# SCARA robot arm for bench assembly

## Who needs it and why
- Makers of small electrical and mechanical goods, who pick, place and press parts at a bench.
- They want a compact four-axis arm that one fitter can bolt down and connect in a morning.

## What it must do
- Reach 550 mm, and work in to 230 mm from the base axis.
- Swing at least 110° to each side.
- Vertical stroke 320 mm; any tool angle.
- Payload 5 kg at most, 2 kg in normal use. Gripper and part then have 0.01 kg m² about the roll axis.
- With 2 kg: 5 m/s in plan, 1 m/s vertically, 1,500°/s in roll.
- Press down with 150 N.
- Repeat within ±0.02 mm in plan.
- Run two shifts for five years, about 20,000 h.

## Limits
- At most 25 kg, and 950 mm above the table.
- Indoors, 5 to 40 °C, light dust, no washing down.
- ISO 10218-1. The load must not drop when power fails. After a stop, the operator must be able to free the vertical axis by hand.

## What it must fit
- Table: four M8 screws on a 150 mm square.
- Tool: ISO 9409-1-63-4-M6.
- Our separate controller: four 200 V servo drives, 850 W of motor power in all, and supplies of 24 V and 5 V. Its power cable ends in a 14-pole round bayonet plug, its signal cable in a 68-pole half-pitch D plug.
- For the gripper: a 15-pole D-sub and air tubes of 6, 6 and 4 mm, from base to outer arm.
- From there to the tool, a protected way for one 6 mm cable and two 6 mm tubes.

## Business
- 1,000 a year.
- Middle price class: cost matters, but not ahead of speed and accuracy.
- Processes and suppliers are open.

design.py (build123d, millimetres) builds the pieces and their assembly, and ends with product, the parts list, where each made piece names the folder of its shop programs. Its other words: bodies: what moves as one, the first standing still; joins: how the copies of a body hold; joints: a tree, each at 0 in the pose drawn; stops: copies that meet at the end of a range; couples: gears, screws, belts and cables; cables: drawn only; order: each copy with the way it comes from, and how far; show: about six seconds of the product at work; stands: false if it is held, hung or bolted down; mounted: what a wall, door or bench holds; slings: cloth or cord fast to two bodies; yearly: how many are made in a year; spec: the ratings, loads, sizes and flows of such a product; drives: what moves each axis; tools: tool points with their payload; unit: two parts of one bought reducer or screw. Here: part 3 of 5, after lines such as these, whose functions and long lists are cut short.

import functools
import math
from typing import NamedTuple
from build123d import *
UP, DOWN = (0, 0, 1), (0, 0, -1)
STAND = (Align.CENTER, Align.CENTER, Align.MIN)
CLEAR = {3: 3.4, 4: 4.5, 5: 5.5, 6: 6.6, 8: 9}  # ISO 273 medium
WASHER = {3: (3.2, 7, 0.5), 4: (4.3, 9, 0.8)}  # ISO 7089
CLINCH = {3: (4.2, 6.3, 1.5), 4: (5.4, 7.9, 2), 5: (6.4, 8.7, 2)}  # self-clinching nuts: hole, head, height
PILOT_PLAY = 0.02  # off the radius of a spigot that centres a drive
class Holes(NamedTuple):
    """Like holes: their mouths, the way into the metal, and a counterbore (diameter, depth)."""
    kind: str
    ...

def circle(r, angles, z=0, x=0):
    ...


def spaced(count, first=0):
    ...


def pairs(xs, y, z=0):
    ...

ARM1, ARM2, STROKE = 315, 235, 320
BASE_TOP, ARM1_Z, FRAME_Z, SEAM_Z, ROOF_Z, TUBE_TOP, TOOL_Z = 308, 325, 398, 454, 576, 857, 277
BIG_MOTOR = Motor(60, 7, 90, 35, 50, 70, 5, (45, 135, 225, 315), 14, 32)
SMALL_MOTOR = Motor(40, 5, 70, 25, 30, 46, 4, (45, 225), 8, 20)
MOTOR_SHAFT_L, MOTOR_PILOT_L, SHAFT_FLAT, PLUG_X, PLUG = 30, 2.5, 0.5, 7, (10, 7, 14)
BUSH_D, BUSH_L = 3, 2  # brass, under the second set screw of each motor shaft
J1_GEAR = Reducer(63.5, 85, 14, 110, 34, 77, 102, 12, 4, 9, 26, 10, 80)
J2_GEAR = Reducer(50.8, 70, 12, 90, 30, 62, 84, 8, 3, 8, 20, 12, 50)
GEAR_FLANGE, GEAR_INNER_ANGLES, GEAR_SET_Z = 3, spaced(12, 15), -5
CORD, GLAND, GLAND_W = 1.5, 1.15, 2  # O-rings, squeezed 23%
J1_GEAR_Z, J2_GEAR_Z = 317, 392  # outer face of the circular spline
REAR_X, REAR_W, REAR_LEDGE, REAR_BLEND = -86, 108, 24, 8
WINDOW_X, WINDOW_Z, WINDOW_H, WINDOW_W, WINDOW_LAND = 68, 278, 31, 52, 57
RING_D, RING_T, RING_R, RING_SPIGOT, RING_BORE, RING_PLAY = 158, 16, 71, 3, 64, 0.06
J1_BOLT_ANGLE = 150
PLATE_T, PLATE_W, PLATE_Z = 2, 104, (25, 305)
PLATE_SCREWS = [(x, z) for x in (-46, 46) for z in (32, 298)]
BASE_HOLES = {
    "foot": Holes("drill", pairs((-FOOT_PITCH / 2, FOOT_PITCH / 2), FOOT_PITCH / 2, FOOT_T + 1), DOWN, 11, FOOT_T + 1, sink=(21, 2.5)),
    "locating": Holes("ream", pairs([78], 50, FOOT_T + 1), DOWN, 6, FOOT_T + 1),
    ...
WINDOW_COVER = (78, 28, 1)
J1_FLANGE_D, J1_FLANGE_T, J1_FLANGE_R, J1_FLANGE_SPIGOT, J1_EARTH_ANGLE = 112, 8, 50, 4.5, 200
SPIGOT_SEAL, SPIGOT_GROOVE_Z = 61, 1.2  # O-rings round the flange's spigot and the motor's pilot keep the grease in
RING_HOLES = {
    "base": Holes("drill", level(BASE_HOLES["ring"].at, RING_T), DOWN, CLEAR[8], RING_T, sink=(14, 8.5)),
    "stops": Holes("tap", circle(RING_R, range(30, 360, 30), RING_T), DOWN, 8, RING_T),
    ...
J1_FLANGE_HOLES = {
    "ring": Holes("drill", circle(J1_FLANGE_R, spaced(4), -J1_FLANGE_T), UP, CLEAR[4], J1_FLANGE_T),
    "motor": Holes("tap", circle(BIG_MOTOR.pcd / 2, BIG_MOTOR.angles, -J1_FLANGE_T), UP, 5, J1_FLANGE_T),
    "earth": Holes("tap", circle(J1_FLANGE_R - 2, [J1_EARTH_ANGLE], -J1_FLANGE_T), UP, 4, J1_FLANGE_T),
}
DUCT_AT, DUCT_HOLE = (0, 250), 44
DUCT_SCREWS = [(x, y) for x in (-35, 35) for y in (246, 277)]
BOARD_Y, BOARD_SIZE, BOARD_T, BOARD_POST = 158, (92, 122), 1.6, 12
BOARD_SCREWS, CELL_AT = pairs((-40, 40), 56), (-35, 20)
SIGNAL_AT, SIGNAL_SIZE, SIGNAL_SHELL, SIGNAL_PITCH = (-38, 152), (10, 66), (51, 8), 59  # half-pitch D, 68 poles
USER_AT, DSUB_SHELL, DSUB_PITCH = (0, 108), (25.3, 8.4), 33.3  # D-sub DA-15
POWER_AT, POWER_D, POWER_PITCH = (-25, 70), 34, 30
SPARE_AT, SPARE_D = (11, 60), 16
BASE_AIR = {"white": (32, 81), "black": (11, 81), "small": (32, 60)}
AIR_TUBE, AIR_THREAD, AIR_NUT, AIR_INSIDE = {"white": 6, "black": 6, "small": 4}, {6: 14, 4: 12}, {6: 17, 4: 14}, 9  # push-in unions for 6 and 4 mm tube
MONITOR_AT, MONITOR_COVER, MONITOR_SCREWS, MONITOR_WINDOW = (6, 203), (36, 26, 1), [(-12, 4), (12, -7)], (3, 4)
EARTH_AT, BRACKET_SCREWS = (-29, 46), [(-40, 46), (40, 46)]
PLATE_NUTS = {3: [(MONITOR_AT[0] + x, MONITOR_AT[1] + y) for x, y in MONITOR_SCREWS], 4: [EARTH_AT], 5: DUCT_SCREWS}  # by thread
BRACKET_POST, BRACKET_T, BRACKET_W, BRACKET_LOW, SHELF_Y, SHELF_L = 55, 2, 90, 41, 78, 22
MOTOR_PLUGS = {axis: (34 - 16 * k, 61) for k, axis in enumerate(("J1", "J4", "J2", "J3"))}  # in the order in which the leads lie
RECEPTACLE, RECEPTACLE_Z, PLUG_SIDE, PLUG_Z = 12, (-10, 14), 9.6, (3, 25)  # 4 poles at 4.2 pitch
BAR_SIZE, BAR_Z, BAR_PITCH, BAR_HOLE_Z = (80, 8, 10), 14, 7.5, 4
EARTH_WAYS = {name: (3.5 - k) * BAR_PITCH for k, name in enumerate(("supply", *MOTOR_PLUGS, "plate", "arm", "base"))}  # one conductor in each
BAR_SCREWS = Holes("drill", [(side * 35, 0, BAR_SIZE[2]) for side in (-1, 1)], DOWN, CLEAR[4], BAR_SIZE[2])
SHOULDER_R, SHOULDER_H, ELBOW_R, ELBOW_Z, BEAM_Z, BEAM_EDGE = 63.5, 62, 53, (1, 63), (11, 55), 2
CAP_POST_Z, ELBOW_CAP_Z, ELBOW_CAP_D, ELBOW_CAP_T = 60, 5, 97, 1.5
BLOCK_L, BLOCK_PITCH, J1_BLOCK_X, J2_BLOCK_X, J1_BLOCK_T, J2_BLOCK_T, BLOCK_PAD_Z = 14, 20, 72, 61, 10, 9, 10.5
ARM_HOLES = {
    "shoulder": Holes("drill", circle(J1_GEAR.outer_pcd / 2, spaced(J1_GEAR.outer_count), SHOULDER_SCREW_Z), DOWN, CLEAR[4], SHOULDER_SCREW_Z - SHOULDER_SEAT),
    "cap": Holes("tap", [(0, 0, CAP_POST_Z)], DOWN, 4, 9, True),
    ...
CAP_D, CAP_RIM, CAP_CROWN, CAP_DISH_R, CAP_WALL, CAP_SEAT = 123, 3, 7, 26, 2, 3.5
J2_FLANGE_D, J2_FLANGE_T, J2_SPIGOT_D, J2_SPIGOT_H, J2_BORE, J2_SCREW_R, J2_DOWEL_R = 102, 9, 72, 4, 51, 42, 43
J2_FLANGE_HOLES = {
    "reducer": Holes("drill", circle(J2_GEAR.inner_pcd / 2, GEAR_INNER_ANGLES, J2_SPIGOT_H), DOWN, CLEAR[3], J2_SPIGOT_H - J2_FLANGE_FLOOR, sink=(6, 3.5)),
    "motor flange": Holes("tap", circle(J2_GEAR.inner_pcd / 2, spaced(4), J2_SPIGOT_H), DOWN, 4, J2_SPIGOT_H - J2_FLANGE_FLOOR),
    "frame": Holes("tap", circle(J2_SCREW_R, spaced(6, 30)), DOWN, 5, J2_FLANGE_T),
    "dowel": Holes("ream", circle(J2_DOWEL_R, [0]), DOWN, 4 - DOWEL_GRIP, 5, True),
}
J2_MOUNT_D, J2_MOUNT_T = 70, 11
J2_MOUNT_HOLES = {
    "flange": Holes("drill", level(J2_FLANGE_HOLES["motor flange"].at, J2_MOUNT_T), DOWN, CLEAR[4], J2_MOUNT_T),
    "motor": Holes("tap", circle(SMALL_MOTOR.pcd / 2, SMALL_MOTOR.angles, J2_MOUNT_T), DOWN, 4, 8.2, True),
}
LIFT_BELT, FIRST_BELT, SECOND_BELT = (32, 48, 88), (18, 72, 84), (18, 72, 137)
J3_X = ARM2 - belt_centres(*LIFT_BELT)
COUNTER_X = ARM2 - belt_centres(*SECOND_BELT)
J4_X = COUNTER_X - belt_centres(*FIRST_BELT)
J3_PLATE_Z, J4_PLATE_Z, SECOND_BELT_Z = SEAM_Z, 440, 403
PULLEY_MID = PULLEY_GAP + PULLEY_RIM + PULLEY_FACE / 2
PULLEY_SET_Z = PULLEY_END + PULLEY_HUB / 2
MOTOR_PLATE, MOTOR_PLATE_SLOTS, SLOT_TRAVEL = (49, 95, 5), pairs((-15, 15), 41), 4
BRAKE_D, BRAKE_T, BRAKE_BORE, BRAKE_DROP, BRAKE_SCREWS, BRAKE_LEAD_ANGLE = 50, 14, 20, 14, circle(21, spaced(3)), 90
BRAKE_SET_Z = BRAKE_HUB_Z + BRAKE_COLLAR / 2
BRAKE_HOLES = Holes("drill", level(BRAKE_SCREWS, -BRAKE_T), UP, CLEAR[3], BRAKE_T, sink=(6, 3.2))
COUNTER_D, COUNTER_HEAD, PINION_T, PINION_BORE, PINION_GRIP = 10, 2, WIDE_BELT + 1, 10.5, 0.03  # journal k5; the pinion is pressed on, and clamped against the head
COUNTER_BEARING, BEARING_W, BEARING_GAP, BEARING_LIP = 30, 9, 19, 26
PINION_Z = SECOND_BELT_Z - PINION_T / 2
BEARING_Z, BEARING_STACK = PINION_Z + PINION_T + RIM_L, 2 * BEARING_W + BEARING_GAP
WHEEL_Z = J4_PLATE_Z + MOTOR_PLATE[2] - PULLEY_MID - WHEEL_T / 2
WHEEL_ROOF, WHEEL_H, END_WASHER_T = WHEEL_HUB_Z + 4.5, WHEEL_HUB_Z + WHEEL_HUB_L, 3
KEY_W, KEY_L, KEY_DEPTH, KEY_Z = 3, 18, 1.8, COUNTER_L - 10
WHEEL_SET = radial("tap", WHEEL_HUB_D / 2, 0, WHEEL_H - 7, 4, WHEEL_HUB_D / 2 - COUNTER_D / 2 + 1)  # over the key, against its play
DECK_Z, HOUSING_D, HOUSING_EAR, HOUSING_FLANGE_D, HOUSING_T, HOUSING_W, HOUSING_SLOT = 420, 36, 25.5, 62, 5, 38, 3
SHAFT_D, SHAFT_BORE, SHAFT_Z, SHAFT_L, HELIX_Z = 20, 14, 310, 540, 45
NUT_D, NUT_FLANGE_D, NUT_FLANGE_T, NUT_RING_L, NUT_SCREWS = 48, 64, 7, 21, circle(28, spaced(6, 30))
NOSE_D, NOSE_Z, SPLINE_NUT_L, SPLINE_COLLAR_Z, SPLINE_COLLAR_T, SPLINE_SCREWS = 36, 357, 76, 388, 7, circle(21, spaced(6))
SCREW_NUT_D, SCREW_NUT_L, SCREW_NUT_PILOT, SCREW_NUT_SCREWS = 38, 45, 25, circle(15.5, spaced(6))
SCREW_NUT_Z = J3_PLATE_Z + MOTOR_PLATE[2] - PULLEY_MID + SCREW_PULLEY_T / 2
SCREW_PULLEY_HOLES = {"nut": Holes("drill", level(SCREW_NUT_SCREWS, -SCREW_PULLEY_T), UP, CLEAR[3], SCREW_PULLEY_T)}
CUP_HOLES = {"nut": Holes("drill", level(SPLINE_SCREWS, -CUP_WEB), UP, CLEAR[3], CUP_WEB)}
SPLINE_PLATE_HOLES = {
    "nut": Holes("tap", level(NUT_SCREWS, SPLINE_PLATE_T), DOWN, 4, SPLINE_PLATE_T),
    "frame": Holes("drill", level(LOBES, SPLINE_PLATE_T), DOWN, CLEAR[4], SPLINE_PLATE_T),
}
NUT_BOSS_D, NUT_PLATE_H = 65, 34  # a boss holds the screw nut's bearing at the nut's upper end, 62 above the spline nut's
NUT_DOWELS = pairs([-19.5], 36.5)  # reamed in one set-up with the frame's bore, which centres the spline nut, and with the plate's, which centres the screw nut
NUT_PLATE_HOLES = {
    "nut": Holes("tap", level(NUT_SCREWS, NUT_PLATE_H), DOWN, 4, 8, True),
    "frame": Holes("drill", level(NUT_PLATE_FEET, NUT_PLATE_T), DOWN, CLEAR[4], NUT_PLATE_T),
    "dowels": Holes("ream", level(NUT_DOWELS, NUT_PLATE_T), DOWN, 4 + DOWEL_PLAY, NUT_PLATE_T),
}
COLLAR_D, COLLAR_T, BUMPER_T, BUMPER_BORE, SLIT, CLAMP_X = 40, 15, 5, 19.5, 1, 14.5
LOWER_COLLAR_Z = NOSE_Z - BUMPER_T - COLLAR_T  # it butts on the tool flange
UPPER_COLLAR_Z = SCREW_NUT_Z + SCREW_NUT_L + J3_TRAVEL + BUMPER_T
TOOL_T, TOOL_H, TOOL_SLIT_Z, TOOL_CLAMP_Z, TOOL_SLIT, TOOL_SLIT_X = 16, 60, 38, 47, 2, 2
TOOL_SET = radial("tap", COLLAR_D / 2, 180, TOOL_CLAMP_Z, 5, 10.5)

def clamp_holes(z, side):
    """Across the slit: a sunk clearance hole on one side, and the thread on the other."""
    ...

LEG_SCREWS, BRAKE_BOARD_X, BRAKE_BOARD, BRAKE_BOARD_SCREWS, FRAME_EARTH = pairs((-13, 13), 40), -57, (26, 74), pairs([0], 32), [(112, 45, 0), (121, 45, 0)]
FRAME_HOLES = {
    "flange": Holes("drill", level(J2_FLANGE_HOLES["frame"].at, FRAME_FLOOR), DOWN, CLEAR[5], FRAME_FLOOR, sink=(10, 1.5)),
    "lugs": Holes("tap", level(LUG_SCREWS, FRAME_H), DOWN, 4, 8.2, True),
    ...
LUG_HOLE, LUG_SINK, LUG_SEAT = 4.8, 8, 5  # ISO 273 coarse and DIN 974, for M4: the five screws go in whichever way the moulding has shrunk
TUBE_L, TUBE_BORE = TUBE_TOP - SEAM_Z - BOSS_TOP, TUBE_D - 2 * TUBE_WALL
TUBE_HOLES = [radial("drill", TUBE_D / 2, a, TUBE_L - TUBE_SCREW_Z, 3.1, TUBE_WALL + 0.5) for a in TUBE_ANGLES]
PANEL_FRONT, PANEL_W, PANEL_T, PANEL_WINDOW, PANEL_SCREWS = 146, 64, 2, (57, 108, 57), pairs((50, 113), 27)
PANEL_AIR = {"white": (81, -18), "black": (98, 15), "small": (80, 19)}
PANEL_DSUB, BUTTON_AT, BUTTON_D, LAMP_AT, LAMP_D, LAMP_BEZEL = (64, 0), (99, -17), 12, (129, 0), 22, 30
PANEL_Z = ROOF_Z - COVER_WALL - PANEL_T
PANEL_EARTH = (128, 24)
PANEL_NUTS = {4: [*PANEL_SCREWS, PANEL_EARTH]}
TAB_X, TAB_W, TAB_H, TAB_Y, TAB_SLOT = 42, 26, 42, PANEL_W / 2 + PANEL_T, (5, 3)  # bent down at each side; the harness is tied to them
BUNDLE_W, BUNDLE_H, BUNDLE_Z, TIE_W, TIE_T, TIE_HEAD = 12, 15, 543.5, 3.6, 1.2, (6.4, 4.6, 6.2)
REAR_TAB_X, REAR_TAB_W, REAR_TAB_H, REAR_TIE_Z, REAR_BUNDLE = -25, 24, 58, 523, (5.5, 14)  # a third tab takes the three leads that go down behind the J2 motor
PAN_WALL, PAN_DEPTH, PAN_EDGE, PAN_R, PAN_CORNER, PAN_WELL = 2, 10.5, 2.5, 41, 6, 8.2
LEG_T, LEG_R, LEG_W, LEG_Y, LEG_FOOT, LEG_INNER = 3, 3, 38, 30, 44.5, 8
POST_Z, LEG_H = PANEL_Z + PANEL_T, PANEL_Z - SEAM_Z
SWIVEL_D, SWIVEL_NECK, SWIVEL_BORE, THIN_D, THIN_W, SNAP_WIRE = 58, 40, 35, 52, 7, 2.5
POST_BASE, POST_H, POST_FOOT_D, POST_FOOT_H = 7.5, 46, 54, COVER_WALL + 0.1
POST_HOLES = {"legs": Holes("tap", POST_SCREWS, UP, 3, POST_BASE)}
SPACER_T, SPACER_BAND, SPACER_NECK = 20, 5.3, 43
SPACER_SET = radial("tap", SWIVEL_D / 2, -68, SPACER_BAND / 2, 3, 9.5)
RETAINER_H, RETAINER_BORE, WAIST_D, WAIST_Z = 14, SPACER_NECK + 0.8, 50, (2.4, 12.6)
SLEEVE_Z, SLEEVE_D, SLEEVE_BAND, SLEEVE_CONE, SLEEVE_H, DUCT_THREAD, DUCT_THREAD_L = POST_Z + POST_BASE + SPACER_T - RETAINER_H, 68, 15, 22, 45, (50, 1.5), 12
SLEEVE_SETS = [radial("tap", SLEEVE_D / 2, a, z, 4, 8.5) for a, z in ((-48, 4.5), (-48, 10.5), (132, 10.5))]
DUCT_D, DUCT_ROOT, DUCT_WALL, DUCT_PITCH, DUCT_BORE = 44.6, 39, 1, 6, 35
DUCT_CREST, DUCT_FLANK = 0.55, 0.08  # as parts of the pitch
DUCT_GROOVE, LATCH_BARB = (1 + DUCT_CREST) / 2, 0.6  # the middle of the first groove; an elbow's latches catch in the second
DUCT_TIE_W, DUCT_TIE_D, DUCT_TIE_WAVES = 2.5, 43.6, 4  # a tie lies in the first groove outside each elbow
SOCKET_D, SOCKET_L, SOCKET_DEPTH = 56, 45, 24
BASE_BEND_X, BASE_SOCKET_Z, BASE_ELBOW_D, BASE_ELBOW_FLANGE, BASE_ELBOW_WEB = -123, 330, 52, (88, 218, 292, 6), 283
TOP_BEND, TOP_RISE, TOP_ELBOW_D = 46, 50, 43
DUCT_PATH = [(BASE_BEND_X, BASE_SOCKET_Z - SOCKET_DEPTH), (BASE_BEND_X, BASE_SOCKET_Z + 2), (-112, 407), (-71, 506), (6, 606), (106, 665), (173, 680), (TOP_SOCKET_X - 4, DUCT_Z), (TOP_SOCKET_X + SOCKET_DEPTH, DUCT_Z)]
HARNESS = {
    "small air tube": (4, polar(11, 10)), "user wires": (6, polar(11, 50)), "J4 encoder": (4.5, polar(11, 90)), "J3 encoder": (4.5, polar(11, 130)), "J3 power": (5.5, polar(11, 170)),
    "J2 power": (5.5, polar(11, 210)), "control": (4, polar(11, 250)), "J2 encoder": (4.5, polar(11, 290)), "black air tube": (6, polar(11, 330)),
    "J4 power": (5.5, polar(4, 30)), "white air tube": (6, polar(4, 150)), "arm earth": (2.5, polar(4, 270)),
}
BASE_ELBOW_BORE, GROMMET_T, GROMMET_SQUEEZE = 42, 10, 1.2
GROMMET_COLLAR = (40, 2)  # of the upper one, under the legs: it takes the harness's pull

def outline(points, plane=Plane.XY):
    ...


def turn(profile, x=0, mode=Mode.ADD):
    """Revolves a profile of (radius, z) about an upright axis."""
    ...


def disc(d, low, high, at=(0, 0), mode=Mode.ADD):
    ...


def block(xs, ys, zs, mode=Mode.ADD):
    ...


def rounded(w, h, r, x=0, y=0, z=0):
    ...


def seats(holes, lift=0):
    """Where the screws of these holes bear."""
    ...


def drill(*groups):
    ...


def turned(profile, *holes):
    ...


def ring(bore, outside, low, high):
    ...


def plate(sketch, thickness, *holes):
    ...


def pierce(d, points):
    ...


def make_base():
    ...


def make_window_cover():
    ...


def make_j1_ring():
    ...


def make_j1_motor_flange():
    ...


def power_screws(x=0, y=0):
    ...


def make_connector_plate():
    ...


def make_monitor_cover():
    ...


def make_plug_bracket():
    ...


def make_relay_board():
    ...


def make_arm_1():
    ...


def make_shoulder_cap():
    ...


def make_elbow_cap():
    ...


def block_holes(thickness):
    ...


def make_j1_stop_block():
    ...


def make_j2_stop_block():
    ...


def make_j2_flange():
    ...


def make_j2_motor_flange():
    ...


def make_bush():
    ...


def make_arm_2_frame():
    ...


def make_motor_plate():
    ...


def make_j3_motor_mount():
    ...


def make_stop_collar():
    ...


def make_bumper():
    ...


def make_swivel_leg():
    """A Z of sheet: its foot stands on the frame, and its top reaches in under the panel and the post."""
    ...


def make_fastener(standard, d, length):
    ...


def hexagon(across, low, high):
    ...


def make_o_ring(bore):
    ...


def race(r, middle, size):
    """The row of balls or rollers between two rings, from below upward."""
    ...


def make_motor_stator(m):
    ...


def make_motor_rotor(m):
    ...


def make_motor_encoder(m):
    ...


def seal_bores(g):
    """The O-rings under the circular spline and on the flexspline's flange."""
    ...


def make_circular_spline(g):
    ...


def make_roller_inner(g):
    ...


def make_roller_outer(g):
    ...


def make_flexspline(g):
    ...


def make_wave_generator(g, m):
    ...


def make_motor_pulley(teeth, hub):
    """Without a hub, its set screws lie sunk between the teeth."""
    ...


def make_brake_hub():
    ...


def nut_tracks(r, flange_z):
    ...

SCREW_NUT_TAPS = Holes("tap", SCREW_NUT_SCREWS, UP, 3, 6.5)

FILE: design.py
def make_screw_nut():
    r, bore, pilot = SCREW_NUT_D / 2, SHAFT_D / 2 + 0.05, SCREW_NUT_PILOT / 2 - PILOT_PLAY
    return turned([(bore, -3), (pilot, -3, 0.3), (pilot, 0), (r, 0), *nut_tracks(r, SEAM_Z + NUT_PLATE_H - SCREW_NUT_Z), (r, SCREW_NUT_L, 0.5), (bore, SCREW_NUT_L)], SCREW_NUT_TAPS)


def make_thin_inner():
    r = (SWIVEL_NECK + THIN_D) / 4
    return turned([(SWIVEL_NECK / 2, 0, 0.3), (r, 0), *race(r, THIN_W / 2, 1.22), (r, THIN_W), (SWIVEL_NECK / 2, THIN_W, 0.3)])


def make_thin_outer():
    r = (SWIVEL_NECK + THIN_D) / 4 + 0.03
    return turned([(THIN_D / 2, THIN_W, 0.3), (THIN_D / 2, 0, 0.3), (r, 0), *race(r, THIN_W / 2, 1.2), (r, THIN_W)])


def make_snap_ring():
    with BuildPart() as wire:
        Torus(SWIVEL_NECK / 2, SNAP_WIRE / 2 - 0.01, major_angle=350)
    return wire.part


def make_circlip(bore, outside, thickness):
    with BuildPart() as clip:
        add(ring(bore, outside, 0, thickness))
        block((0, outside), (-bore / 10, bore / 10), (0, thickness), Mode.SUBTRACT)
    return clip.part


def make_key():
    with BuildPart() as key:
        with BuildSketch(Plane.YZ):
            SlotOverall(KEY_L, KEY_W, rotation=90)
        extrude(amount=KEY_W)
    return key.part


def make_cable_tie(bound, band=TIE_W):
    """Drawn tight round an outline, with its tail cut off; its head stands on the -y side."""
    length, height, width = [size * band / TIE_W for size in TIE_HEAD]
    side = bound.bounding_box().min.Y
    with BuildPart() as tie:
        extrude(Face(bound.wire().offset_2d(TIE_T), [bound.wire()]), band / 2, both=True)
        block((-length / 2, length / 2), (side - height, side - TIE_T / 2), (-width / 2, width / 2))
    return tie.part


def make_hexagon(across, thread, length):
    """A post or a panel nut, tapped right through."""
    with BuildPart() as post:
        hexagon(across, 0, length)
        disc(thread, 0, length, mode=Mode.SUBTRACT)
    return post.part


def make_receptacle():
    """Snaps into the bracket by two ears; a nub under it takes the plug's latch."""
    half, (back, front), room = RECEPTACLE / 2, RECEPTACLE_Z, PLUG_SIDE / 2 + 0.04
    with BuildPart() as housing:
        block((-half, half), (-half, half), RECEPTACLE_Z)
        block((-half - 1.5, half + 1.5), (-half, half), (BRACKET_T, BRACKET_T + 1.5))
        block((-room, room), (-room, room), (PLUG_Z[0], front), Mode.SUBTRACT)
        for side in (1, -1):
            block((side * (half - 1.8), side * half), (-half, half), (back + 1.5, 1.5), Mode.SUBTRACT)
            ear = [(half - 0.8, back), (half, back), (half, -4), (half + 0.6, -0.6), (half + 0.6, -0.05), (half, -0.05), (half, 1), (half - 0.8, 1)]
            extrude(outline([(side * x, z) for x, z in ear], Plane.XZ), 2.5, both=True)
        extrude(outline([(-half, front - 4), (-half - 0.7, front - 4), (-half - 0.7, front - 3.4), (-half, front - 1)], Plane.YZ), 1.5, both=True)
    return housing.part


def make_motor_plug():
    half, wall, catch, end = PLUG_SIDE / 2, RECEPTACLE / 2, RECEPTACLE_Z[1] - 4.05, PLUG_Z[1]
    latch = [(half, end), (wall + 1.8, end), (wall + 1.8, catch - 2.5), (wall + 0.8, catch - 2.5), (wall + 0.1, catch - 0.6), (wall + 0.1, catch), (wall + 0.8, catch), (wall + 0.8, end - 2), (half, end - 2)]
    with BuildPart() as housing:
        block((-half, half), (-half, half), PLUG_Z)
        extrude(outline([(-y, z) for y, z in latch], Plane.YZ), 2, both=True)
    return housing.part


def make_earth_bar():
    """With the clamp screw of each way."""
    length, width, height = BAR_SIZE
    with BuildPart() as bar:
        Box(length, width, height, align=STAND)
        for x in EARTH_WAYS.values():
            disc(6, height, height + 3, (x, 0))
            block((x - 0.5, x + 0.5), (-width, width), (height + 1.8, height + 3), Mode.SUBTRACT)
        drill(BAR_SCREWS, Holes("drill", [(x, -width / 2, BAR_HOLE_Z) for x in EARTH_WAYS.values()], (0, 1, 0), 4, width))
    return bar.part


def make_jack_screw():
    with BuildPart() as post:
        hexagon(5, 0, 5)
        disc(3, -6, 0)
        disc(2.8, 1.5, 5, mode=Mode.SUBTRACT)
    return post.part


def make_clinch_nut(d):
    hole, head, height = CLINCH[d]
    return turned([(d / 2, -0.9), (hole / 2, -0.9), (hole / 2, 0), (head / 2, 0), (head / 2, height), (d / 2, height)])


def d_shape(w, h, z):
    with BuildSketch(Plane.XY.offset(z)) as shell:
        Trapezoid(w, h, 80)
        fillet(shell.vertices(), h / 4)
    return shell.sketch


DSUB_TAPS = Holes("tap", [(-DSUB_PITCH / 2, 0, 0), (DSUB_PITCH / 2, 0, 0)], DOWN, 3, 4.5)
SIGNAL_TAPS = Holes("tap", pairs([0], SIGNAL_PITCH / 2, BOARD_POST), DOWN, 3, 6, True)
POWER_TAPS = Holes("tap", power_screws(), DOWN, 3, 4)
DSUB_BACK, POWER_BACK = 8, 16


def make_user_socket(back):
    with BuildPart() as socket:
        extrude(rounded(39.2, 12.5, 1), DSUB_TAPS.depth, dir=DOWN)
        extrude(d_shape(*DSUB_SHELL, -back), back + 7.5, dir=UP)
        with Locations(*[(2.77 * (k - 3.5 + row / 2), 2.84 * (row - 0.5), 7.5) for row in (0, 1) for k in range(8 - row)]):
            Cylinder(0.6, 8, mode=Mode.SUBTRACT)
        drill(DSUB_TAPS)
    return socket.part


def make_power_socket():
    r = POWER_D / 2
    with BuildPart() as socket:
        extrude(rounded(38, 38, 3), POWER_TAPS.depth, dir=DOWN)
        turn([(0, -POWER_BACK), (r - 3, -POWER_BACK, 1), (r - 3, -1), (r, -1), (r, 22, 0.6), (r - 2.5, 22), (r - 2.5, 8), (0, 8)])
        ramp = Solid.sweep(outline([(r - 1, 0), (r + 1, 0), (r + 1, 3), (r - 1, 3)], Plane.XZ), Edge.make_helix(40, 12, r), is_frenet=True)
        add([ramp.moved(Location((0, 0, 11), a)) for a in spaced(3)], mode=Mode.SUBTRACT)  # the bayonet's three ramps
        with Locations((0, 0, 8)):
            with Locations(*circle(10.5, spaced(10)), *circle(4.5, spaced(4))):
                Cylinder(0.8, 9, align=STAND)
        drill(POWER_TAPS)
    return socket.part


def make_signal_socket():
    """Stands on the back of the relay board; two jack screws draw its face against the plate, which takes the cable's pull."""
    (length, width), top = SIGNAL_SHELL, BOARD_POST + PLATE_T + 7
    with BuildPart() as socket:
        extrude(rounded(*SIGNAL_SIZE, 1), BOARD_POST, dir=UP)
        extrude(d_shape(length, width, BOARD_POST).rotate(Axis.Z, 90), top - BOARD_POST, dir=UP)
        extrude(d_shape(length - 1.5, width - 1.5, top - 5).rotate(Axis.Z, 90), 5, dir=UP, mode=Mode.SUBTRACT)
        block((-0.9, 0.9), (3.5 - length / 2, length / 2 - 3.5), (top - 6, top - 1))
        drill(SIGNAL_TAPS)
    return socket.part


def make_union(tube):
    """A push-in bulkhead union; its shoulder lies against the back of the panel."""
    r, top, bore = AIR_THREAD[tube] / 2, 17 + 2 * tube, tube / 2 + 0.1
    return turned([(bore, -AIR_INSIDE), (r - 1, -AIR_INSIDE, 0.5), (r - 1, -4), (r + 2, -4, 0.5), (r + 2, 0), (r, 0), (r, 15), (r - 0.7, 15.5), (r - 0.7, top - 5), (r - 1.2, top - 4), (r - 2.4, top - 4),
                   (r - 2.4, top - 2), (r - 1, top - 2), (r - 1, top, 0.5), (bore, top), (bore, top - 13), (bore - 1, top - 13), (bore - 1, 4), (bore, 4)])


def make_panel_nut(thread, outside, height):
    return turned([(thread / 2, 0), (outside / 2, 0, 0.4), (outside / 2, height, 0.6), (thread / 2, height)])


def make_blanking_plug():
    r = SPARE_D / 2
    with BuildPart() as plug:
        turn([(0, 1.5), (r + 2, 1.2, 0.4), (r + 2, 0), (r - 0.05, 0), (r - 0.05, -PLATE_T - 0.3), (r + 0.3, -PLATE_T - 0.7), (r - 0.4, -8), (r - 1, -8), (r - 1, 0), (0, 0)])
        with Locations(*[Rot(0, 0, a) for a in (0, 60, 120)]):  # slits between its legs
            Box(2 * r + 2, 2, 8, align=(Align.CENTER, Align.CENTER, Align.MAX), mode=Mode.SUBTRACT)
    return plug.part


LAMP_H, LAMP_BACK, BUTTON_BACK = 12.5, 30, 18


def make_lamp_body():
    r, bezel = LAMP_D / 2, LAMP_BEZEL / 2
    return turned([(0, -LAMP_BACK), (r - 1, -LAMP_BACK), (r - 1, -14), (r, -14), (r, 0), (bezel, 0), (bezel, 4.5), (14.3, 5), (13.6, LAMP_H, 0.4), (0, LAMP_H)])


def make_lamp_lens():
    with BuildPart() as lens:
        turn([(0, LAMP_H), (12.5, LAMP_H), (11.3, LAMP_H + 12.5), (0, LAMP_H + 15.5)])
        fillet(lens.edges().filter_by(GeomType.CIRCLE).sort_by(Axis.Z)[-1], 5.5)
        for rise in (2.5, 4.5, 6.5):  # the rings that spread its light
            turn([(12.2 - rise / 10, LAMP_H + rise), (13, LAMP_H + rise - 0.8), (13, LAMP_H + rise + 0.8)], mode=Mode.SUBTRACT)
    return lens.part


def make_button():
    return turned([(0, -BUTTON_BACK), (BUTTON_D / 2 - 1, -BUTTON_BACK), (BUTTON_D / 2 - 1, -9), (BUTTON_D / 2, -9), (BUTTON_D / 2, 0), (8, 0), (8, 7), (7.5, 7), (7.5, 11, 0.8), (0, 11)])


TERMINAL_T, TERMINAL_L, LOCK_T = 0.75, 17, 0.5


def make_ring_terminal():
    with BuildPart() as terminal:
        disc(8, 0, TERMINAL_T)
        block((0, 9), (-1.6, 1.6), (0, TERMINAL_T))
        with Locations(Location((7, 0, 2.2), (0, 90, 0))):
            Cylinder(2.15, TERMINAL_L - 7, align=STAND)
        disc(4.3, 0, TERMINAL_T, mode=Mode.SUBTRACT)
    return terminal.part


def quarter_bend(r, bend, centre, mode):
    """A round section that leaves the underside of centre along -x and turns up, clipped at the bend's axis."""
    x, z = centre
    section = Face(Wire.make_circle(r, Plane((x, 0, z - bend), z_dir=(1, 0, 0))))
    revolve(section & outline([(-2 * r, z), (2 * r, z), (2 * r, z - 3 * r), (-2 * r, z - 3 * r)], Plane.YZ.offset(x)), Axis((x, 0, z), (0, 1, 0)), 90, mode=mode)


def conduit_socket(root):
    """The socket at an elbow's end, with its two latches; its mouth lies on z = 0."""
    with BuildPart() as socket:
        turn([(0, -root[1]), (root[0] / 2, -root[1]), (root[0] / 2 + 0.6, 0.8 - root[1]), (SOCKET_D / 2, 0, 0.6), (DUCT_D / 2 + 0.1, 0, 0.8), (DUCT_D / 2 + 0.1, -SOCKET_DEPTH), (0, -SOCKET_DEPTH)])
        for side in (1, -1):
            with BuildSketch(Plane.XZ.offset(side * (DUCT_D / 2 + 1.2))):
                with Locations((0, -13)):
                    Rectangle(25, 12)
                    Rectangle(18, 7, mode=Mode.SUBTRACT)
            extrude(amount=side * 6, mode=Mode.SUBTRACT)
            barb = [(DUCT_D / 2 + 0.5, 1.2), (DUCT_D / 2, 1.2), (DUCT_D / 2 - LATCH_BARB, -0.6), (DUCT_D / 2 - LATCH_BARB, -1.15), (DUCT_D / 2 + 0.5, -1.15)]
            extrude(outline([(side * y, z + (1 + DUCT_GROOVE) * DUCT_PITCH - SOCKET_DEPTH) for y, z in barb], Plane.YZ), 6, both=True)
    return socket.part


ELBOW_SCREWS = Holes("drill", [(-BASE_ELBOW_FLANGE[3], -x, y - DUCT_AT[1]) for x, y in DUCT_SCREWS], (1, 0, 0), CLEAR[5], BASE_ELBOW_FLANGE[3])


def make_base_elbow():
    width, low, high, thickness = BASE_ELBOW_FLANGE
    x, top, bend, root = BASE_BEND_X - REAR_X + PLATE_T, BASE_SOCKET_Z - DUCT_AT[1], 17, 28
    with BuildSketch(Plane.YZ.offset(-thickness)) as flange:
        half = [(width / 2, high - 8), (width / 2 - 8, high), (8 - width / 2, high), (-width / 2, high - 8), (-width / 2, low + 20), (18 - width / 2, low), (width / 2 - 18, low), (width / 2, low + 20)]
        Polygon(*[(y, z - DUCT_AT[1]) for y, z in half], align=None)
        fillet(flange.vertices(), 8)
    with BuildPart() as elbow:
        extrude(flange.sketch, thickness, dir=(1, 0, 0))
        add(conduit_socket((BASE_ELBOW_D + 0.4, root)).moved(Pos(x, 0, top)))
        web = BASE_ELBOW_WEB - DUCT_AT[1]  # flat-topped, between flange and socket
        extrude(Plane.YZ.offset(-thickness) * rounded(BASE_ELBOW_D - 2, web + 4, 4, 0, web / 2 - 2), -thickness - x - 7, dir=(-1, 0, 0))
        for r, end, start, mode in ((BASE_ELBOW_D / 2, top - root, -thickness, Mode.ADD), (BASE_ELBOW_BORE / 2, top - SOCKET_DEPTH, 0, Mode.SUBTRACT)):
            quarter_bend(r, bend, (x + bend, bend), mode)
            extrude(Face(Wire.make_circle(r, Plane.YZ.offset(start))), start - x - bend, dir=(-1, 0, 0), mode=mode)
            disc(2 * r, bend, end, (x, 0), mode)
        drill(ELBOW_SCREWS)
    return elbow.part


def make_top_elbow():
    rise = TOP_RISE - TOP_BEND
    with BuildPart() as elbow:
        turn([(0, -DUCT_THREAD_L), (DUCT_THREAD[0] / 2, -DUCT_THREAD_L, 1), (DUCT_THREAD[0] / 2, 0), (27, 0), (27, 2, 1), (TOP_ELBOW_D / 2, 2), (TOP_ELBOW_D / 2, rise), (0, rise)])
        add(conduit_socket((50, SOCKET_L)).moved(Location((-TOP_BEND - SOCKET_L, 0, TOP_RISE), (0, -90, 0))))
        for d, mode in ((TOP_ELBOW_D, Mode.ADD), (DUCT_BORE, Mode.SUBTRACT)):
            revolve(Face(Wire.make_circle(d / 2, Plane.XY.offset(rise))), Axis((-TOP_BEND, 0, rise), (0, -1, 0)), 90, mode=mode)
        disc(DUCT_BORE, -DUCT_THREAD_L, rise, mode=Mode.SUBTRACT)
        extrude(Face(Wire.make_circle(DUCT_BORE / 2, Plane((-TOP_BEND, 0, TOP_RISE), z_dir=(-1, 0, 0)))), SOCKET_L, dir=(-1, 0, 0), mode=Mode.SUBTRACT)
    return elbow.part

def grommet_plan(d):
    with BuildSketch() as plan:
        Circle(d / 2)
        for lead, (side, out) in HARNESS.values():
            pierce(lead, [(out, side)])
    return plan.face()


def make_cable_grommet():
    return plate(grommet_plan(BASE_ELBOW_BORE + GROMMET_SQUEEZE), GROMMET_T)


def make_swivel_grommet():
    """Squeezed in the post's bore; it also lines the holes in panel and legs."""
    with BuildPart() as grommet:
        extrude(grommet_plan(SWIVEL_BORE + GROMMET_SQUEEZE), LEG_T + PANEL_T + GROMMET_T, dir=UP)
        extrude(grommet_plan(GROMMET_COLLAR[0]), GROMMET_COLLAR[1], dir=DOWN)
    return grommet.part


@functools.cache
def duct_stretches():
    """The conduit's centre line: straight in each socket, and an arch between them."""
    (a, b), (c, d) = [[(x, 0, z) for x, z in ends] for ends in (DUCT_PATH[:2], DUCT_PATH[-2:])]
    return Wire([Edge.make_line(a, b), Edge.make_spline([(x, 0, z) for x, z in DUCT_PATH[1:-1]], [UP, (1, 0, 0)]), Edge.make_line(c, d)])


def duct_waves():
    """The conduit's length in corrugations; it is cut with a crest at each end."""
    return round(duct_stretches().length / DUCT_PITCH - DUCT_CREST) + DUCT_CREST


def duct_section(waves):
    path, part = duct_stretches(), waves / duct_waves()
    return Plane(path @ part, x_dir=(0, 1, 0), z_dir=path % part)


def make_conduit():
    shape = ((0, DUCT_D), (DUCT_CREST, DUCT_D), (DUCT_CREST + DUCT_FLANK, DUCT_ROOT), (1 - DUCT_FLANK, DUCT_ROOT))
    planes = [(duct_section(k + part), d / 2) for k in range(math.ceil(duct_waves())) for part, d in shape][:-2]
    rings = [Edge.make_circle(r, plane) for plane, r in planes] + [Edge.make_circle(DUCT_ROOT / 2 - DUCT_WALL, plane) for plane, _ in [planes[-1], *planes[-6::-4]]]
    hose = Solid(Shell([Face.make_surface_from_curves(a, b) for a, b in zip(rings, rings[1:] + rings[:1])]))
    return hose.fix()


# Where the pieces stand

OVER = Rot(0, 180, 0)
ON_BASE = Pos(0, 0, BASE_TOP)
J1_FLANGE_AT = Pos(0, 0, BASE_TOP - RING_SPIGOT)
J1_MOTOR_AT = J1_FLANGE_AT * Pos(0, 0, -J1_FLANGE_T) * Rot(0, 0, 180)
J1_GEAR_AT = Pos(0, 0, J1_GEAR_Z) * Rot(0, 0, 180)
WINDOW_AT = Location(Plane((WINDOW_X, 0, WINDOW_Z), x_dir=(0, 1, 0), z_dir=(1, 0, 0)))
REAR = Location(Plane((REAR_X, 0, 0), x_dir=(0, -1, 0), z_dir=(-1, 0, 0)))
RELAY_AT = REAR * Pos(0, BOARD_Y, -BOARD_POST) * OVER
BRACKET_AT = REAR * Pos(0, 0, -BRACKET_POST) * OVER
BAR_AT = BRACKET_AT * Pos(0, SHELF_Y, BAR_Z) * Rot(-90, 0, 0)
PLUGS_AT = {axis: BRACKET_AT * Pos(*at) for axis, at in MOTOR_PLUGS.items()}
BASE_ELBOW_AT = Pos(REAR_X - PLATE_T, 0, DUCT_AT[1])
ARM_AT = Pos(0, 0, ARM1_Z)
J1_BLOCK_AT = ARM_AT * Pos(J1_BLOCK_X, 0, BLOCK_PAD_Z)
ELBOW, WRIST = Pos(ARM1, 0, 0), Pos(ARM1 + ARM2, 0, 0)
FRAME_AT, COVER_AT = ELBOW * Pos(0, 0, FRAME_Z), ELBOW * Pos(0, 0, SEAM_Z)
J2_BLOCK_AT = FRAME_AT * Pos(J2_BLOCK_X, 0, 0)
J2_MOUNT_AT = FRAME_AT * Pos(0, 0, J2_SPIGOT_H)
J2_MOTOR_AT = J2_MOUNT_AT * Pos(0, 0, J2_MOUNT_T) * Rot(0, 0, -90) * OVER
J2_GEAR_AT = ELBOW * Pos(0, 0, J2_GEAR_Z) * Rot(0, 0, -90) * OVER
J3_PLATE_AT, J4_PLATE_AT = ELBOW * Pos(J3_X, 0, J3_PLATE_Z), ELBOW * Pos(J4_X, 0, J4_PLATE_Z)
J3_MOTOR_AT, J4_MOTOR_AT = [at * Pos(0, 0, MOTOR_PLATE[2]) * OVER for at in (J3_PLATE_AT, J4_PLATE_AT)]
J4_STATOR_AT = J4_MOTOR_AT * Rot(0, 0, -90)  # its plugs look forward, clear of the harness
J3_TURN = Rot(0, 0, 360 / LIFT_BELT[0])  # by one tooth, so that all set screws look out of the mount's windows
J3_ROTOR_AT, BRAKE_AT = J3_MOTOR_AT * J3_TURN, J3_PLATE_AT * Pos(0, 0, -BRAKE_DROP)
COUNTER = ELBOW * Pos(COUNTER_X, 0, 0)
SHAFT_AT, WHEEL_AT = COUNTER * Pos(0, 0, PINION_Z), COUNTER * Pos(0, 0, WHEEL_Z)
HOUSING_AT = COUNTER * Pos(0, 0, DECK_Z)
SPLINE_PLATE_AT, NUT_PLATE_AT = WRIST * Pos(0, 0, DECK_Z), WRIST * Pos(0, 0, SEAM_Z)
CUP_AT, SCREW_NUT_AT = WRIST * Pos(0, 0, SPLINE_COLLAR_Z), WRIST * Pos(0, 0, SCREW_NUT_Z)
COLLARS_AT = [WRIST * Pos(0, 0, z) for z in (LOWER_COLLAR_Z, UPPER_COLLAR_Z)]
TOOL_AT, TUBE_AT = WRIST * Pos(0, 0, TOOL_Z), WRIST * Pos(0, 0, TUBE_TOP - TUBE_L)
PANEL_AT, POST_AT, SLEEVE_AT = ELBOW * Pos(0, 0, PANEL_Z), ELBOW * Pos(0, 0, POST_Z), ELBOW * Pos(0, 0, SLEEVE_Z)
SPACER_AT = POST_AT * Pos(0, 0, POST_BASE)
BRAKE_BOARD_AT = COVER_AT * Pos(BRAKE_BOARD_X, 0, 0)
LAMP_PLACE, BUTTON_PLACE = PANEL_AT * Pos(*LAMP_AT, PANEL_T), PANEL_AT * Pos(*BUTTON_AT, PANEL_T)
TIES_AT = [ELBOW * Location(Plane((TAB_X, side * (TAB_Y + (PANEL_T - BUNDLE_W) / 2), BUNDLE_Z), x_dir=(0, 1, 0), z_dir=(1, 0, 0))) for side in (1, -1)]
REAR_TIE_AT = ELBOW * Location((REAR_TAB_X - (3 * PANEL_T - REAR_BUNDLE[0]) / 2, 0, REAR_TIE_Z), -90)
DUCT_TIES_AT = [Location(duct_section(waves)) * Rot(0, 0, angle) for waves, angle in ((DUCT_TIE_WAVES + DUCT_GROOVE, -105), (duct_waves() - DUCT_TIE_WAVES - DUCT_GROOVE, 90))]
SIGNAL_PLACE = REAR * Pos(*SIGNAL_AT, -BOARD_POST)
SOCKETS_AT = [REAR * Location(USER_AT, 180), PANEL_AT * Location(PANEL_DSUB, 90)]  # the base's D-sub has its row of eight on top, as its holes in the relay board have
UNIONS_AT = {name: [REAR * Pos(*BASE_AIR[name]), PANEL_AT * Pos(*PANEL_AIR[name])] for name in AIR_TUBE}
BELOW, ON_NUT = Rot(180, 0, 0), Pos(0, 0, CLINCH[4][2])
EARTHS_AT = [REAR * Pos(*EARTH_AT) * BELOW * ON_NUT, J1_FLANGE_AT * Location(J1_FLANGE_HOLES["earth"].at[0], J1_EARTH_ANGLE + 90) * BELOW,
             COVER_AT * Location(FRAME_EARTH[0], 180), COVER_AT * Location(FRAME_EARTH[1], -75), PANEL_AT * Pos(*PANEL_EARTH) * BELOW * ON_NUT]
EARTH_SEATS = [at * Pos(0, 0, TERMINAL_T + LOCK_T) for at in EARTHS_AT]
HUBS = {"J1": (J1_GEAR_AT * Pos(0, 0, GEAR_SET_Z), BIG_MOTOR.shaft), "J2": (J2_GEAR_AT * Pos(0, 0, GEAR_SET_Z), SMALL_MOTOR.shaft),
        "J3": (J3_ROTOR_AT * Pos(0, 0, PULLEY_MID), SMALL_MOTOR.shaft), "J4": (J4_MOTOR_AT * Pos(0, 0, PULLEY_SET_Z), SMALL_MOTOR.shaft)}


class Fasteners(NamedTuple):
    standard: str
    d: int
    length: float
    body: str
    places: list
    finish: str = "blackened steel"


def on(at, holes, lift=0):
    return [at * seat for seat in seats(holes, lift)]


def over(at, points, z, turned=Location()):
    return [at * Pos(p[0], p[1], z) * turned for p in points]


def outward(at, angle, r):
    return at * Rot(0, 0, angle) * Pos(r, 0, 0) * Rot(0, 90, 0)


def motor_screws(at, m):
    return over(at, circle(m.pcd / 2, m.angles), -m.flange, OVER)


# Screws on turning parts and all set screws go in with thread locker. Dowels are m6.
CAP, BUTTON, PAN, SET, PIN, FLAT = "ISO4762", "ISO7380", "ISO7045", "ISO4026", "ISO2338", "ISO7089"
BRIGHT = "zinc steel"
FASTENERS = {
    "J1 reducer screw": Fasteners(CAP, 4, 30, "base", on(ON_BASE, RING_HOLES["reducer"])),
    "J1 motor screw": Fasteners(CAP, 5, 14, "base", motor_screws(J1_MOTOR_AT, BIG_MOTOR)),
    "J1 motor flange screw": Fasteners(CAP, 4, 16, "base", on(J1_FLANGE_AT, J1_FLANGE_HOLES["ring"])),
    "Ring dowel": Fasteners(PIN, 5, 12, "base", over(ON_BASE, BASE_HOLES["dowel"].at, -7), "bright steel"),
    "Ring screw": Fasteners(CAP, 8, 20, "base", on(ON_BASE, RING_HOLES["base"])),
    "J1 stop bolt": Fasteners(CAP, 8, 12, "base", over(ON_BASE, circle(RING_R, (J1_BOLT_ANGLE, -J1_BOLT_ANGLE)), RING_T)),
    "Window screw": Fasteners(CAP, 4, 6, "base", on(Pos(), BASE_HOLES["window"], WINDOW_COVER[2])),
    "Plate screw": Fasteners(CAP, 4, 8, "base", over(REAR, PLATE_SCREWS, PLATE_T)),
    "Elbow screw": Fasteners(CAP, 5, 12, "base", on(BASE_ELBOW_AT, ELBOW_SCREWS)),
    "Post washer": Fasteners(FLAT, 3, 0, "base", over(REAR * Pos(0, BOARD_Y), BOARD_SCREWS, PLATE_T), BRIGHT),
    "Post screw": Fasteners(PAN, 3, 8, "base", over(REAR * Pos(0, BOARD_Y), BOARD_SCREWS, PLATE_T + WASHER[3][2]), BRIGHT),
    "Relay board screw": Fasteners(PAN, 3, 6, "base", over(RELAY_AT, BOARD_SCREWS, BOARD_T), BRIGHT),
    "Power socket screw": Fasteners(PAN, 3, 6, "base", over(REAR, power_screws(*POWER_AT), PLATE_T), BRIGHT),
    "Monitor screw": Fasteners(PAN, 3, 5, "base", over(REAR, PLATE_NUTS[3], PLATE_T + MONITOR_COVER[2]), BRIGHT),
    "Bracket post washer": Fasteners(FLAT, 4, 0, "base", over(REAR, BRACKET_SCREWS, PLATE_T), BRIGHT),
    "Bracket post screw": Fasteners(PAN, 4, 10, "base", over(REAR, BRACKET_SCREWS, PLATE_T + WASHER[4][2]), BRIGHT),
    "Bracket screw": Fasteners(PAN, 4, 8, "base", over(BRACKET_AT, BRACKET_SCREWS, BRACKET_T), BRIGHT),
    "Earth bar screw": Fasteners(PAN, 4, 16, "base", on(BAR_AT, BAR_SCREWS, LOCK_T), BRIGHT),
    "Plate earth screw": Fasteners(PAN, 4, 5, "base", [EARTH_SEATS[0]], BRIGHT),
    "Base earth screw": Fasteners(PAN, 4, 8, "base", [EARTH_SEATS[1]], BRIGHT),
    "J1 block screw": Fasteners(CAP, 5, 12, "arm 1", on(J1_BLOCK_AT, block_holes(J1_BLOCK_T))),
    "Shoulder washer": Fasteners(FLAT, 4, 0, "arm 1", on(ARM_AT, ARM_HOLES["shoulder"]), BRIGHT),
    "Shoulder screw": Fasteners(CAP, 4, 35, "arm 1", on(ARM_AT, ARM_HOLES["shoulder"], WASHER[4][2])),
    "Shoulder cap screw": Fasteners(BUTTON, 4, 12, "arm 1", [ARM_AT * Pos(0, 0, SHOULDER_H + CAP_SEAT)]),
    "J2 output washer": Fasteners(FLAT, 3, 0, "arm 1", on(ARM_AT, ARM_HOLES["elbow"]), BRIGHT),
    "J2 output screw": Fasteners(CAP, 3, 35, "arm 1", on(ARM_AT, ARM_HOLES["elbow"], WASHER[3][2])),
    "Elbow cap screw": Fasteners(BUTTON, 4, 8, "arm 1", on(ARM_AT, ARM_HOLES["elbow cap"], ELBOW_CAP_T)),
    "J2 stop bolt": Fasteners(CAP, 6, 8, "arm 1", on(ARM_AT, ARM_HOLES["stops"])[-2:]),
    "J2 reducer screw": Fasteners(CAP, 3, 25, "arm 2", on(FRAME_AT, J2_FLANGE_HOLES["reducer"])),
    "Frame dowel": Fasteners(PIN, 4, 10, "arm 2", over(FRAME_AT, J2_FLANGE_HOLES["dowel"].at, -5), "bright steel"),
    "J2 block screw": Fasteners(CAP, 5, 12, "arm 2", on(J2_BLOCK_AT, block_holes(J2_BLOCK_T))),
    "Frame screw": Fasteners(CAP, 5, 20, "arm 2", on(FRAME_AT, FRAME_HOLES["flange"])),
    "J2 motor screw": Fasteners(CAP, 4, 12, "arm 2", motor_screws(J2_MOTOR_AT, SMALL_MOTOR)),
    "J2 motor flange screw": Fasteners(CAP, 4, 20, "arm 2", on(J2_MOUNT_AT, J2_MOUNT_HOLES["flange"])),
    "Spline plate screw": Fasteners(CAP, 4, 12, "arm 2", on(SPLINE_PLATE_AT, SPLINE_PLATE_HOLES["frame"])),
    "Spline nut screw": Fasteners(CAP, 4, 12, "arm 2", on(SPLINE_PLATE_AT, SPLINE_PLATE_HOLES["nut"], NUT_FLANGE_T)),
    "Spline pulley screw": Fasteners(CAP, 3, 10, "spline nut", on(CUP_AT, CUP_HOLES["nut"])),
    "Housing washer": Fasteners(FLAT, 4, 0, "arm 2", over(HOUSING_AT, pairs([0], HOUSING_EAR), HOUSING_T), BRIGHT),
    "Housing screw": Fasteners(CAP, 4, 14, "arm 2", over(HOUSING_AT, pairs([0], HOUSING_EAR), HOUSING_T + WASHER[4][2])),
    "Counter pulley screw": Fasteners(CAP, 4, 12, "countershaft", [WHEEL_AT * Pos(0, 0, WHEEL_H + END_WASHER_T)]),
    "Key set screw": Fasteners(SET, 4, 5, "countershaft", [outward(WHEEL_AT * Pos(0, 0, WHEEL_SET.at[0][2]), 0, COUNTER_D / 2 - KEY_DEPTH + KEY_W + 5)]),
    "Nut plate dowel": Fasteners(PIN, 4, 16, "arm 2", over(NUT_PLATE_AT, NUT_DOWELS, -6), "bright steel"),
    "Screw nut screw": Fasteners(CAP, 4, 12, "arm 2", on(NUT_PLATE_AT, NUT_PLATE_HOLES["nut"], NUT_FLANGE_T)),
    "Screw pulley screw": Fasteners(CAP, 3, 16, "screw nut", on(SCREW_NUT_AT, SCREW_PULLEY_HOLES["nut"])),
    "Nut plate screw": Fasteners(CAP, 4, 25, "arm 2", on(NUT_PLATE_AT, NUT_PLATE_HOLES["frame"])),
    "Brake screw": Fasteners(CAP, 3, 16, "arm 2", on(BRAKE_AT, BRAKE_HOLES)),
    "Brake hub set screw": Fasteners(SET, 3, 4, "J3 rotor", [outward(J3_ROTOR_AT * Pos(0, 0, BRAKE_SET_Z), a, SMALL_MOTOR.shaft / 2 - flat + 4) for a, flat in ((0, SHAFT_FLAT), (90, 0))]),
    "Collar screw": Fasteners(CAP, 4, 16, "quill", [on(at, clamp_holes(COLLAR_T / 2, 1)[0])[0] for at in COLLARS_AT]),
    "Tool clamp screw": Fasteners(CAP, 4, 16, "quill", on(TOOL_AT, clamp_holes(TOOL_CLAMP_Z, -1)[0]), "stainless steel"),
    "Tool set screw": Fasteners(SET, 5, 10, "quill", on(TOOL_AT, TOOL_SET, -1)),
    "Bottom cover screw": Fasteners(BUTTON, 4, 8, "arm 2", on(FRAME_AT, FRAME_HOLES["pan"], PAN_WALL)),
    "Brake board screw": Fasteners(PAN, 3, 8, "arm 2", on(FRAME_AT, FRAME_HOLES["board"], BOARD_T), BRIGHT),
    "Arm earth screw": Fasteners(PAN, 4, 8, "arm 2", EARTH_SEATS[2:4], BRIGHT),
    "Panel earth screw": Fasteners(PAN, 4, 5, "arm 2", [EARTH_SEATS[4]], BRIGHT),
    "Swivel post screw": Fasteners(CAP, 3, 12, "arm 2", on(POST_AT, POST_HOLES["legs"], PANEL_T + LEG_T)),
    "Leg screw": Fasteners(CAP, 4, 10, "arm 2", on(FRAME_AT, FRAME_HOLES["legs"], LEG_T)),
    "Panel screw": Fasteners(CAP, 4, 8, "arm 2", over(ELBOW, PANEL_SCREWS, ROOF_Z)),
    "Cover screw": Fasteners(CAP, 4, 12, "arm 2", on(FRAME_AT, FRAME_HOLES["lugs"], LUG_SEAT)),
    "Tube cap screw": Fasteners(SET, 3, 8, "arm 2", [on(TUBE_AT, hole)[0] for hole in TUBE_HOLES]),
    "Swivel collar screw": Fasteners(SET, 3, 8, "arm 2", on(SPACER_AT, SPACER_SET, -1)),
    "Sleeve screw": Fasteners(SET, 4, 8, "swivel", [on(SLEEVE_AT, hole, 8 - (SLEEVE_D - WAIST_D) / 2)[0] for hole in SLEEVE_SETS], "stainless steel"),
}
for axis, motor_at, plate_at in (("J3", J3_MOTOR_AT, J3_PLATE_AT), ("J4", J4_STATOR_AT, J4_PLATE_AT)):
    FASTENERS[f"{axis} motor screw"] = Fasteners(CAP, 4, 10, "arm 2", motor_screws(motor_at, SMALL_MOTOR))
    FASTENERS[f"{axis} plate washer"] = Fasteners(FLAT, 4, 0, "arm 2", over(plate_at, MOTOR_PLATE_SLOTS, MOTOR_PLATE[2]), BRIGHT)
    FASTENERS[f"{axis} plate screw"] = Fasteners(CAP, 4, 14, "arm 2", over(plate_at, MOTOR_PLATE_SLOTS, MOTOR_PLATE[2] + WASHER[4][2]))
for axis, (hub_at, shaft) in HUBS.items():
    FASTENERS[f"{axis} flat set screw"] = Fasteners(SET, 4, 6, f"{axis} rotor", [outward(hub_at, 0, shaft / 2 - SHAFT_FLAT + 6)])
    FASTENERS[f"{axis} bush set screw"] = Fasteners(SET, 4, 4, f"{axis} rotor", [outward(hub_at, 90, shaft / 2 + BUSH_L + 4)])


def fitted(name):
    f = FASTENERS[name]
    return [at * make_fastener(f.standard, f.d, f.length) for at in f.places]


def seals(at, g):
    return [at * Pos(0, 0, z) * make_o_ring(bore) for bore, z in zip(seal_bores(g), (GLAND / 2, g.length - GLAND / 2))]


if __name__ == "__main__":
    small_motors, small_rotors = (J2_MOTOR_AT, J3_MOTOR_AT, J4_STATOR_AT), (J2_MOTOR_AT, J3_ROTOR_AT, J4_MOTOR_AT)
    small_stator, small_rotor, small_encoder = make_motor_stator(SMALL_MOTOR), make_motor_rotor(SMALL_MOTOR), make_motor_encoder(SMALL_MOTOR)
    bush, collar, bumper, leg = make_bush(), make_stop_collar(), make_bumper(), make_swivel_leg()
    jack_screw, terminal, lock_washer, receptacle, motor_plug = make_jack_screw(), make_ring_terminal(), ring(4.3, 8, 0, LOCK_T), make_receptacle(), make_motor_plug()
    standoff, bracket_post = make_hexagon(5.5, 3, BOARD_POST), make_hexagon(7, 4, BRACKET_POST)
    clinch_nuts = {d: make_clinch_nut(d) for d in CLINCH}
    large_union, small_union = make_union(6), make_union(4)
    large_nut, small_nut = [make_hexagon(AIR_NUT[tube], AIR_THREAD[tube], 5) for tube in (6, 4)]
    counter_inner, counter_outer, thin_inner, thin_outer = ring(COUNTER_D, 16.4, 0, BEARING_W), ring(17, COUNTER_BEARING, 0, BEARING_W), make_thin_inner(), make_thin_outer()
    counter_bearings = [COUNTER * Pos(0, 0, BEARING_Z + k * (BEARING_W + BEARING_GAP)) for k in range(2)]
    harness_tie, conduit_tie = make_cable_tie(rounded(BUNDLE_W + PANEL_T, BUNDLE_H, 1)), make_cable_tie(Circle(DUCT_TIE_D / 2).face(), DUCT_TIE_W)
    motor_tie = make_cable_tie(rounded(SMALL_MOTOR.side, SMALL_MOTOR.side + 1.5, 3, 0, 0.75))
    thin_bearings = [SPACER_AT * Pos(0, 0, SPACER_T + k * THIN_W) for k in range(2)]
    j1_seals, j2_seals = seals(J1_GEAR_AT, J1_GEAR), seals(J2_GEAR_AT, J2_GEAR)
    assembly = Compound(children=[
        make_base(),  # Base-1
        WINDOW_AT * make_window_cover(),  # Window cover-1
        ON_BASE * make_j1_ring(),  # J1 ring-1
        J1_FLANGE_AT * make_j1_motor_flange(),  # J1 motor flange-1

        J1_FLANGE_AT * Pos(0, 0, SPIGOT_GROOVE_Z + GLAND_W / 2) * make_o_ring(SPIGOT_SEAL),  # Spigot O-ring-1
        J1_MOTOR_AT * Pos(0, 0, GLAND / 2) * make_o_ring(BIG_MOTOR.pilot),  # Motor O-ring-1
        J1_MOTOR_AT * make_motor_stator(BIG_MOTOR),  # Large motor stator-1
        J1_MOTOR_AT * make_motor_rotor(BIG_MOTOR),  # Large motor rotor-1
        J1_MOTOR_AT * make_motor_encoder(BIG_MOTOR),  # Large motor encoder-1
        J1_GEAR_AT * make_circular_spline(J1_GEAR),  # J1 circular spline-1
        J1_GEAR_AT * make_roller_inner(J1_GEAR),  # J1 bearing inner ring-1
        J1_GEAR_AT * make_roller_outer(J1_GEAR),  # J1 bearing outer ring-1
        J1_GEAR_AT * make_flexspline(J1_GEAR),  # J1 flexspline-1
        J1_GEAR_AT * make_wave_generator(J1_GEAR, BIG_MOTOR),  # J1 wave generator-1
        j1_seals[0],  # J1 inner O-ring-1
        j1_seals[1],  # J1 outer O-ring-1
        REAR * make_connector_plate(),  # Connector plate-1
        REAR * Pos(*MONITOR_AT, PLATE_T) * make_monitor_cover(),  # Monitor cover-1
        RELAY_AT * make_relay_board(),  # Relay board-1
        SIGNAL_PLACE * make_signal_socket(),  # Signal socket-1
        REAR * Pos(*POWER_AT) * make_power_socket(),  # Power socket-1
        REAR * Pos(*SPARE_AT, PLATE_T) * make_blanking_plug(),  # Blanking plug-1
        *[at * standoff for at in over(REAR * Pos(0, BOARD_Y), BOARD_SCREWS, -BOARD_POST)],  # Board post
        *[at * bracket_post for at in over(REAR, BRACKET_SCREWS, -BRACKET_POST)],  # Bracket post
        BRACKET_AT * make_plug_bracket(),  # Plug bracket-1
        *[at * receptacle for at in PLUGS_AT.values()],  # Motor receptacle
        *[at * motor_plug for at in PLUGS_AT.values()],  # Motor plug
        BAR_AT * make_earth_bar(),  # Earth bar-1
        *[at * clinch_nuts[3] for at in over(REAR, PLATE_NUTS[3], 0, OVER)],  # Clinch nut M3
        *[at * clinch_nuts[4] for at in over(REAR, PLATE_NUTS[4], 0, OVER) + over(PANEL_AT, PANEL_NUTS[4], 0, OVER) + over(BAR_AT, BAR_SCREWS.at, -BRACKET_T, OVER)],  # Clinch nut M4
        *[at * clinch_nuts[5] for at in over(REAR, PLATE_NUTS[5], 0, OVER)],  # Clinch nut M5
        *[at * terminal for at in EARTHS_AT],  # Earth terminal
        *[at * lock_washer for at in [lug * Pos(0, 0, TERMINAL_T) for lug in EARTHS_AT] + on(BAR_AT, BAR_SCREWS)],  # Lock washer
        SOCKETS_AT[0] * make_user_socket(BOARD_POST),  # User board socket-1
        SOCKETS_AT[1] * make_user_socket(DSUB_BACK),  # User socket-1
        *[at * jack_screw for at in [place for socket in SOCKETS_AT for place in over(socket, DSUB_TAPS.at, PLATE_T)] + on(SIGNAL_PLACE, SIGNAL_TAPS, PLATE_T)],  # Jack screw
        *[at * large_union for at in UNIONS_AT["white"]],  # White air union
        *[at * large_union for at in UNIONS_AT["black"]],  # Black air union
        *[at * small_union for at in UNIONS_AT["small"]],  # Small air union
        *[at * Pos(0, 0, PLATE_T) * large_nut for at in UNIONS_AT["white"] + UNIONS_AT["black"]],  # Large union nut
        *[at * Pos(0, 0, PLATE_T) * small_nut for at in UNIONS_AT["small"]],  # Small union nut
        BASE_ELBOW_AT * make_base_elbow(),  # Flanged conduit elbow-1
        Pos(BASE_BEND_X, 0, BASE_SOCKET_Z - SOCKET_DEPTH - 1) * OVER * make_cable_grommet(),  # Base cable grommet-1
        make_conduit(),  # Conduit-1
        *[at * conduit_tie for at in DUCT_TIES_AT],  # Conduit tie
        ARM_AT * make_arm_1(),  # Arm 1-1
        J1_BLOCK_AT * make_j1_stop_block(),  # J1 stop block-1
        ARM_AT * Pos(0, 0, SHOULDER_H) * make_shoulder_cap(),  # Shoulder cap-1
        ARM_AT * Pos(ARM1, 0, ELBOW_CAP_Z - ELBOW_CAP_T) * make_elbow_cap(),  # Elbow cap-1
        J2_GEAR_AT * make_circular_spline(J2_GEAR),  # J2 circular spline-1
        J2_GEAR_AT * make_roller_inner(J2_GEAR),  # J2 bearing inner ring-1
        J2_GEAR_AT * make_roller_outer(J2_GEAR),  # J2 bearing outer ring-1
        J2_GEAR_AT * make_flexspline(J2_GEAR),  # J2 flexspline-1
        J2_GEAR_AT * make_wave_generator(J2_GEAR, SMALL_MOTOR),  # J2 wave generator-1
        j2_seals[0],  # J2 inner O-ring-1
        j2_seals[1],  # J2 outer O-ring-1
        FRAME_AT * make_j2_flange(),  # J2 flange-1
        J2_MOUNT_AT * make_j2_motor_flange(),  # J2 motor flange-1
        FRAME_AT * make_arm_2_frame(),  # Arm 2 frame-1
        J2_BLOCK_AT * make_j2_stop_block(),  # J2 stop block-1
        *[at * small_stator for at in small_motors],  # Small motor stator
        *[at * small_rotor for at in small_rotors],  # Small motor rotor
        *[at * small_encoder for at in small_motors],  # Small motor encoder
        *[outward(at, 90, shaft / 2) * bush for at, shaft in HUBS.values()],  # Set screw bush
        J3_PLATE_AT * make_j3_motor_mount(),  # J3 motor mount-1
        J4_PLATE_AT * make_motor_plate(),  # Motor plate-1
        J3_ROTOR_AT * make_motor_pulley(LIFT_BELT[0], False),  # J3 motor pulley-1
        J4_MOTOR_AT * make_motor_pulley(FIRST_BELT[0], True),  # J4 motor pulley-1
        J3_ROTOR_AT * make_brake_hub(),  # Brake hub-1
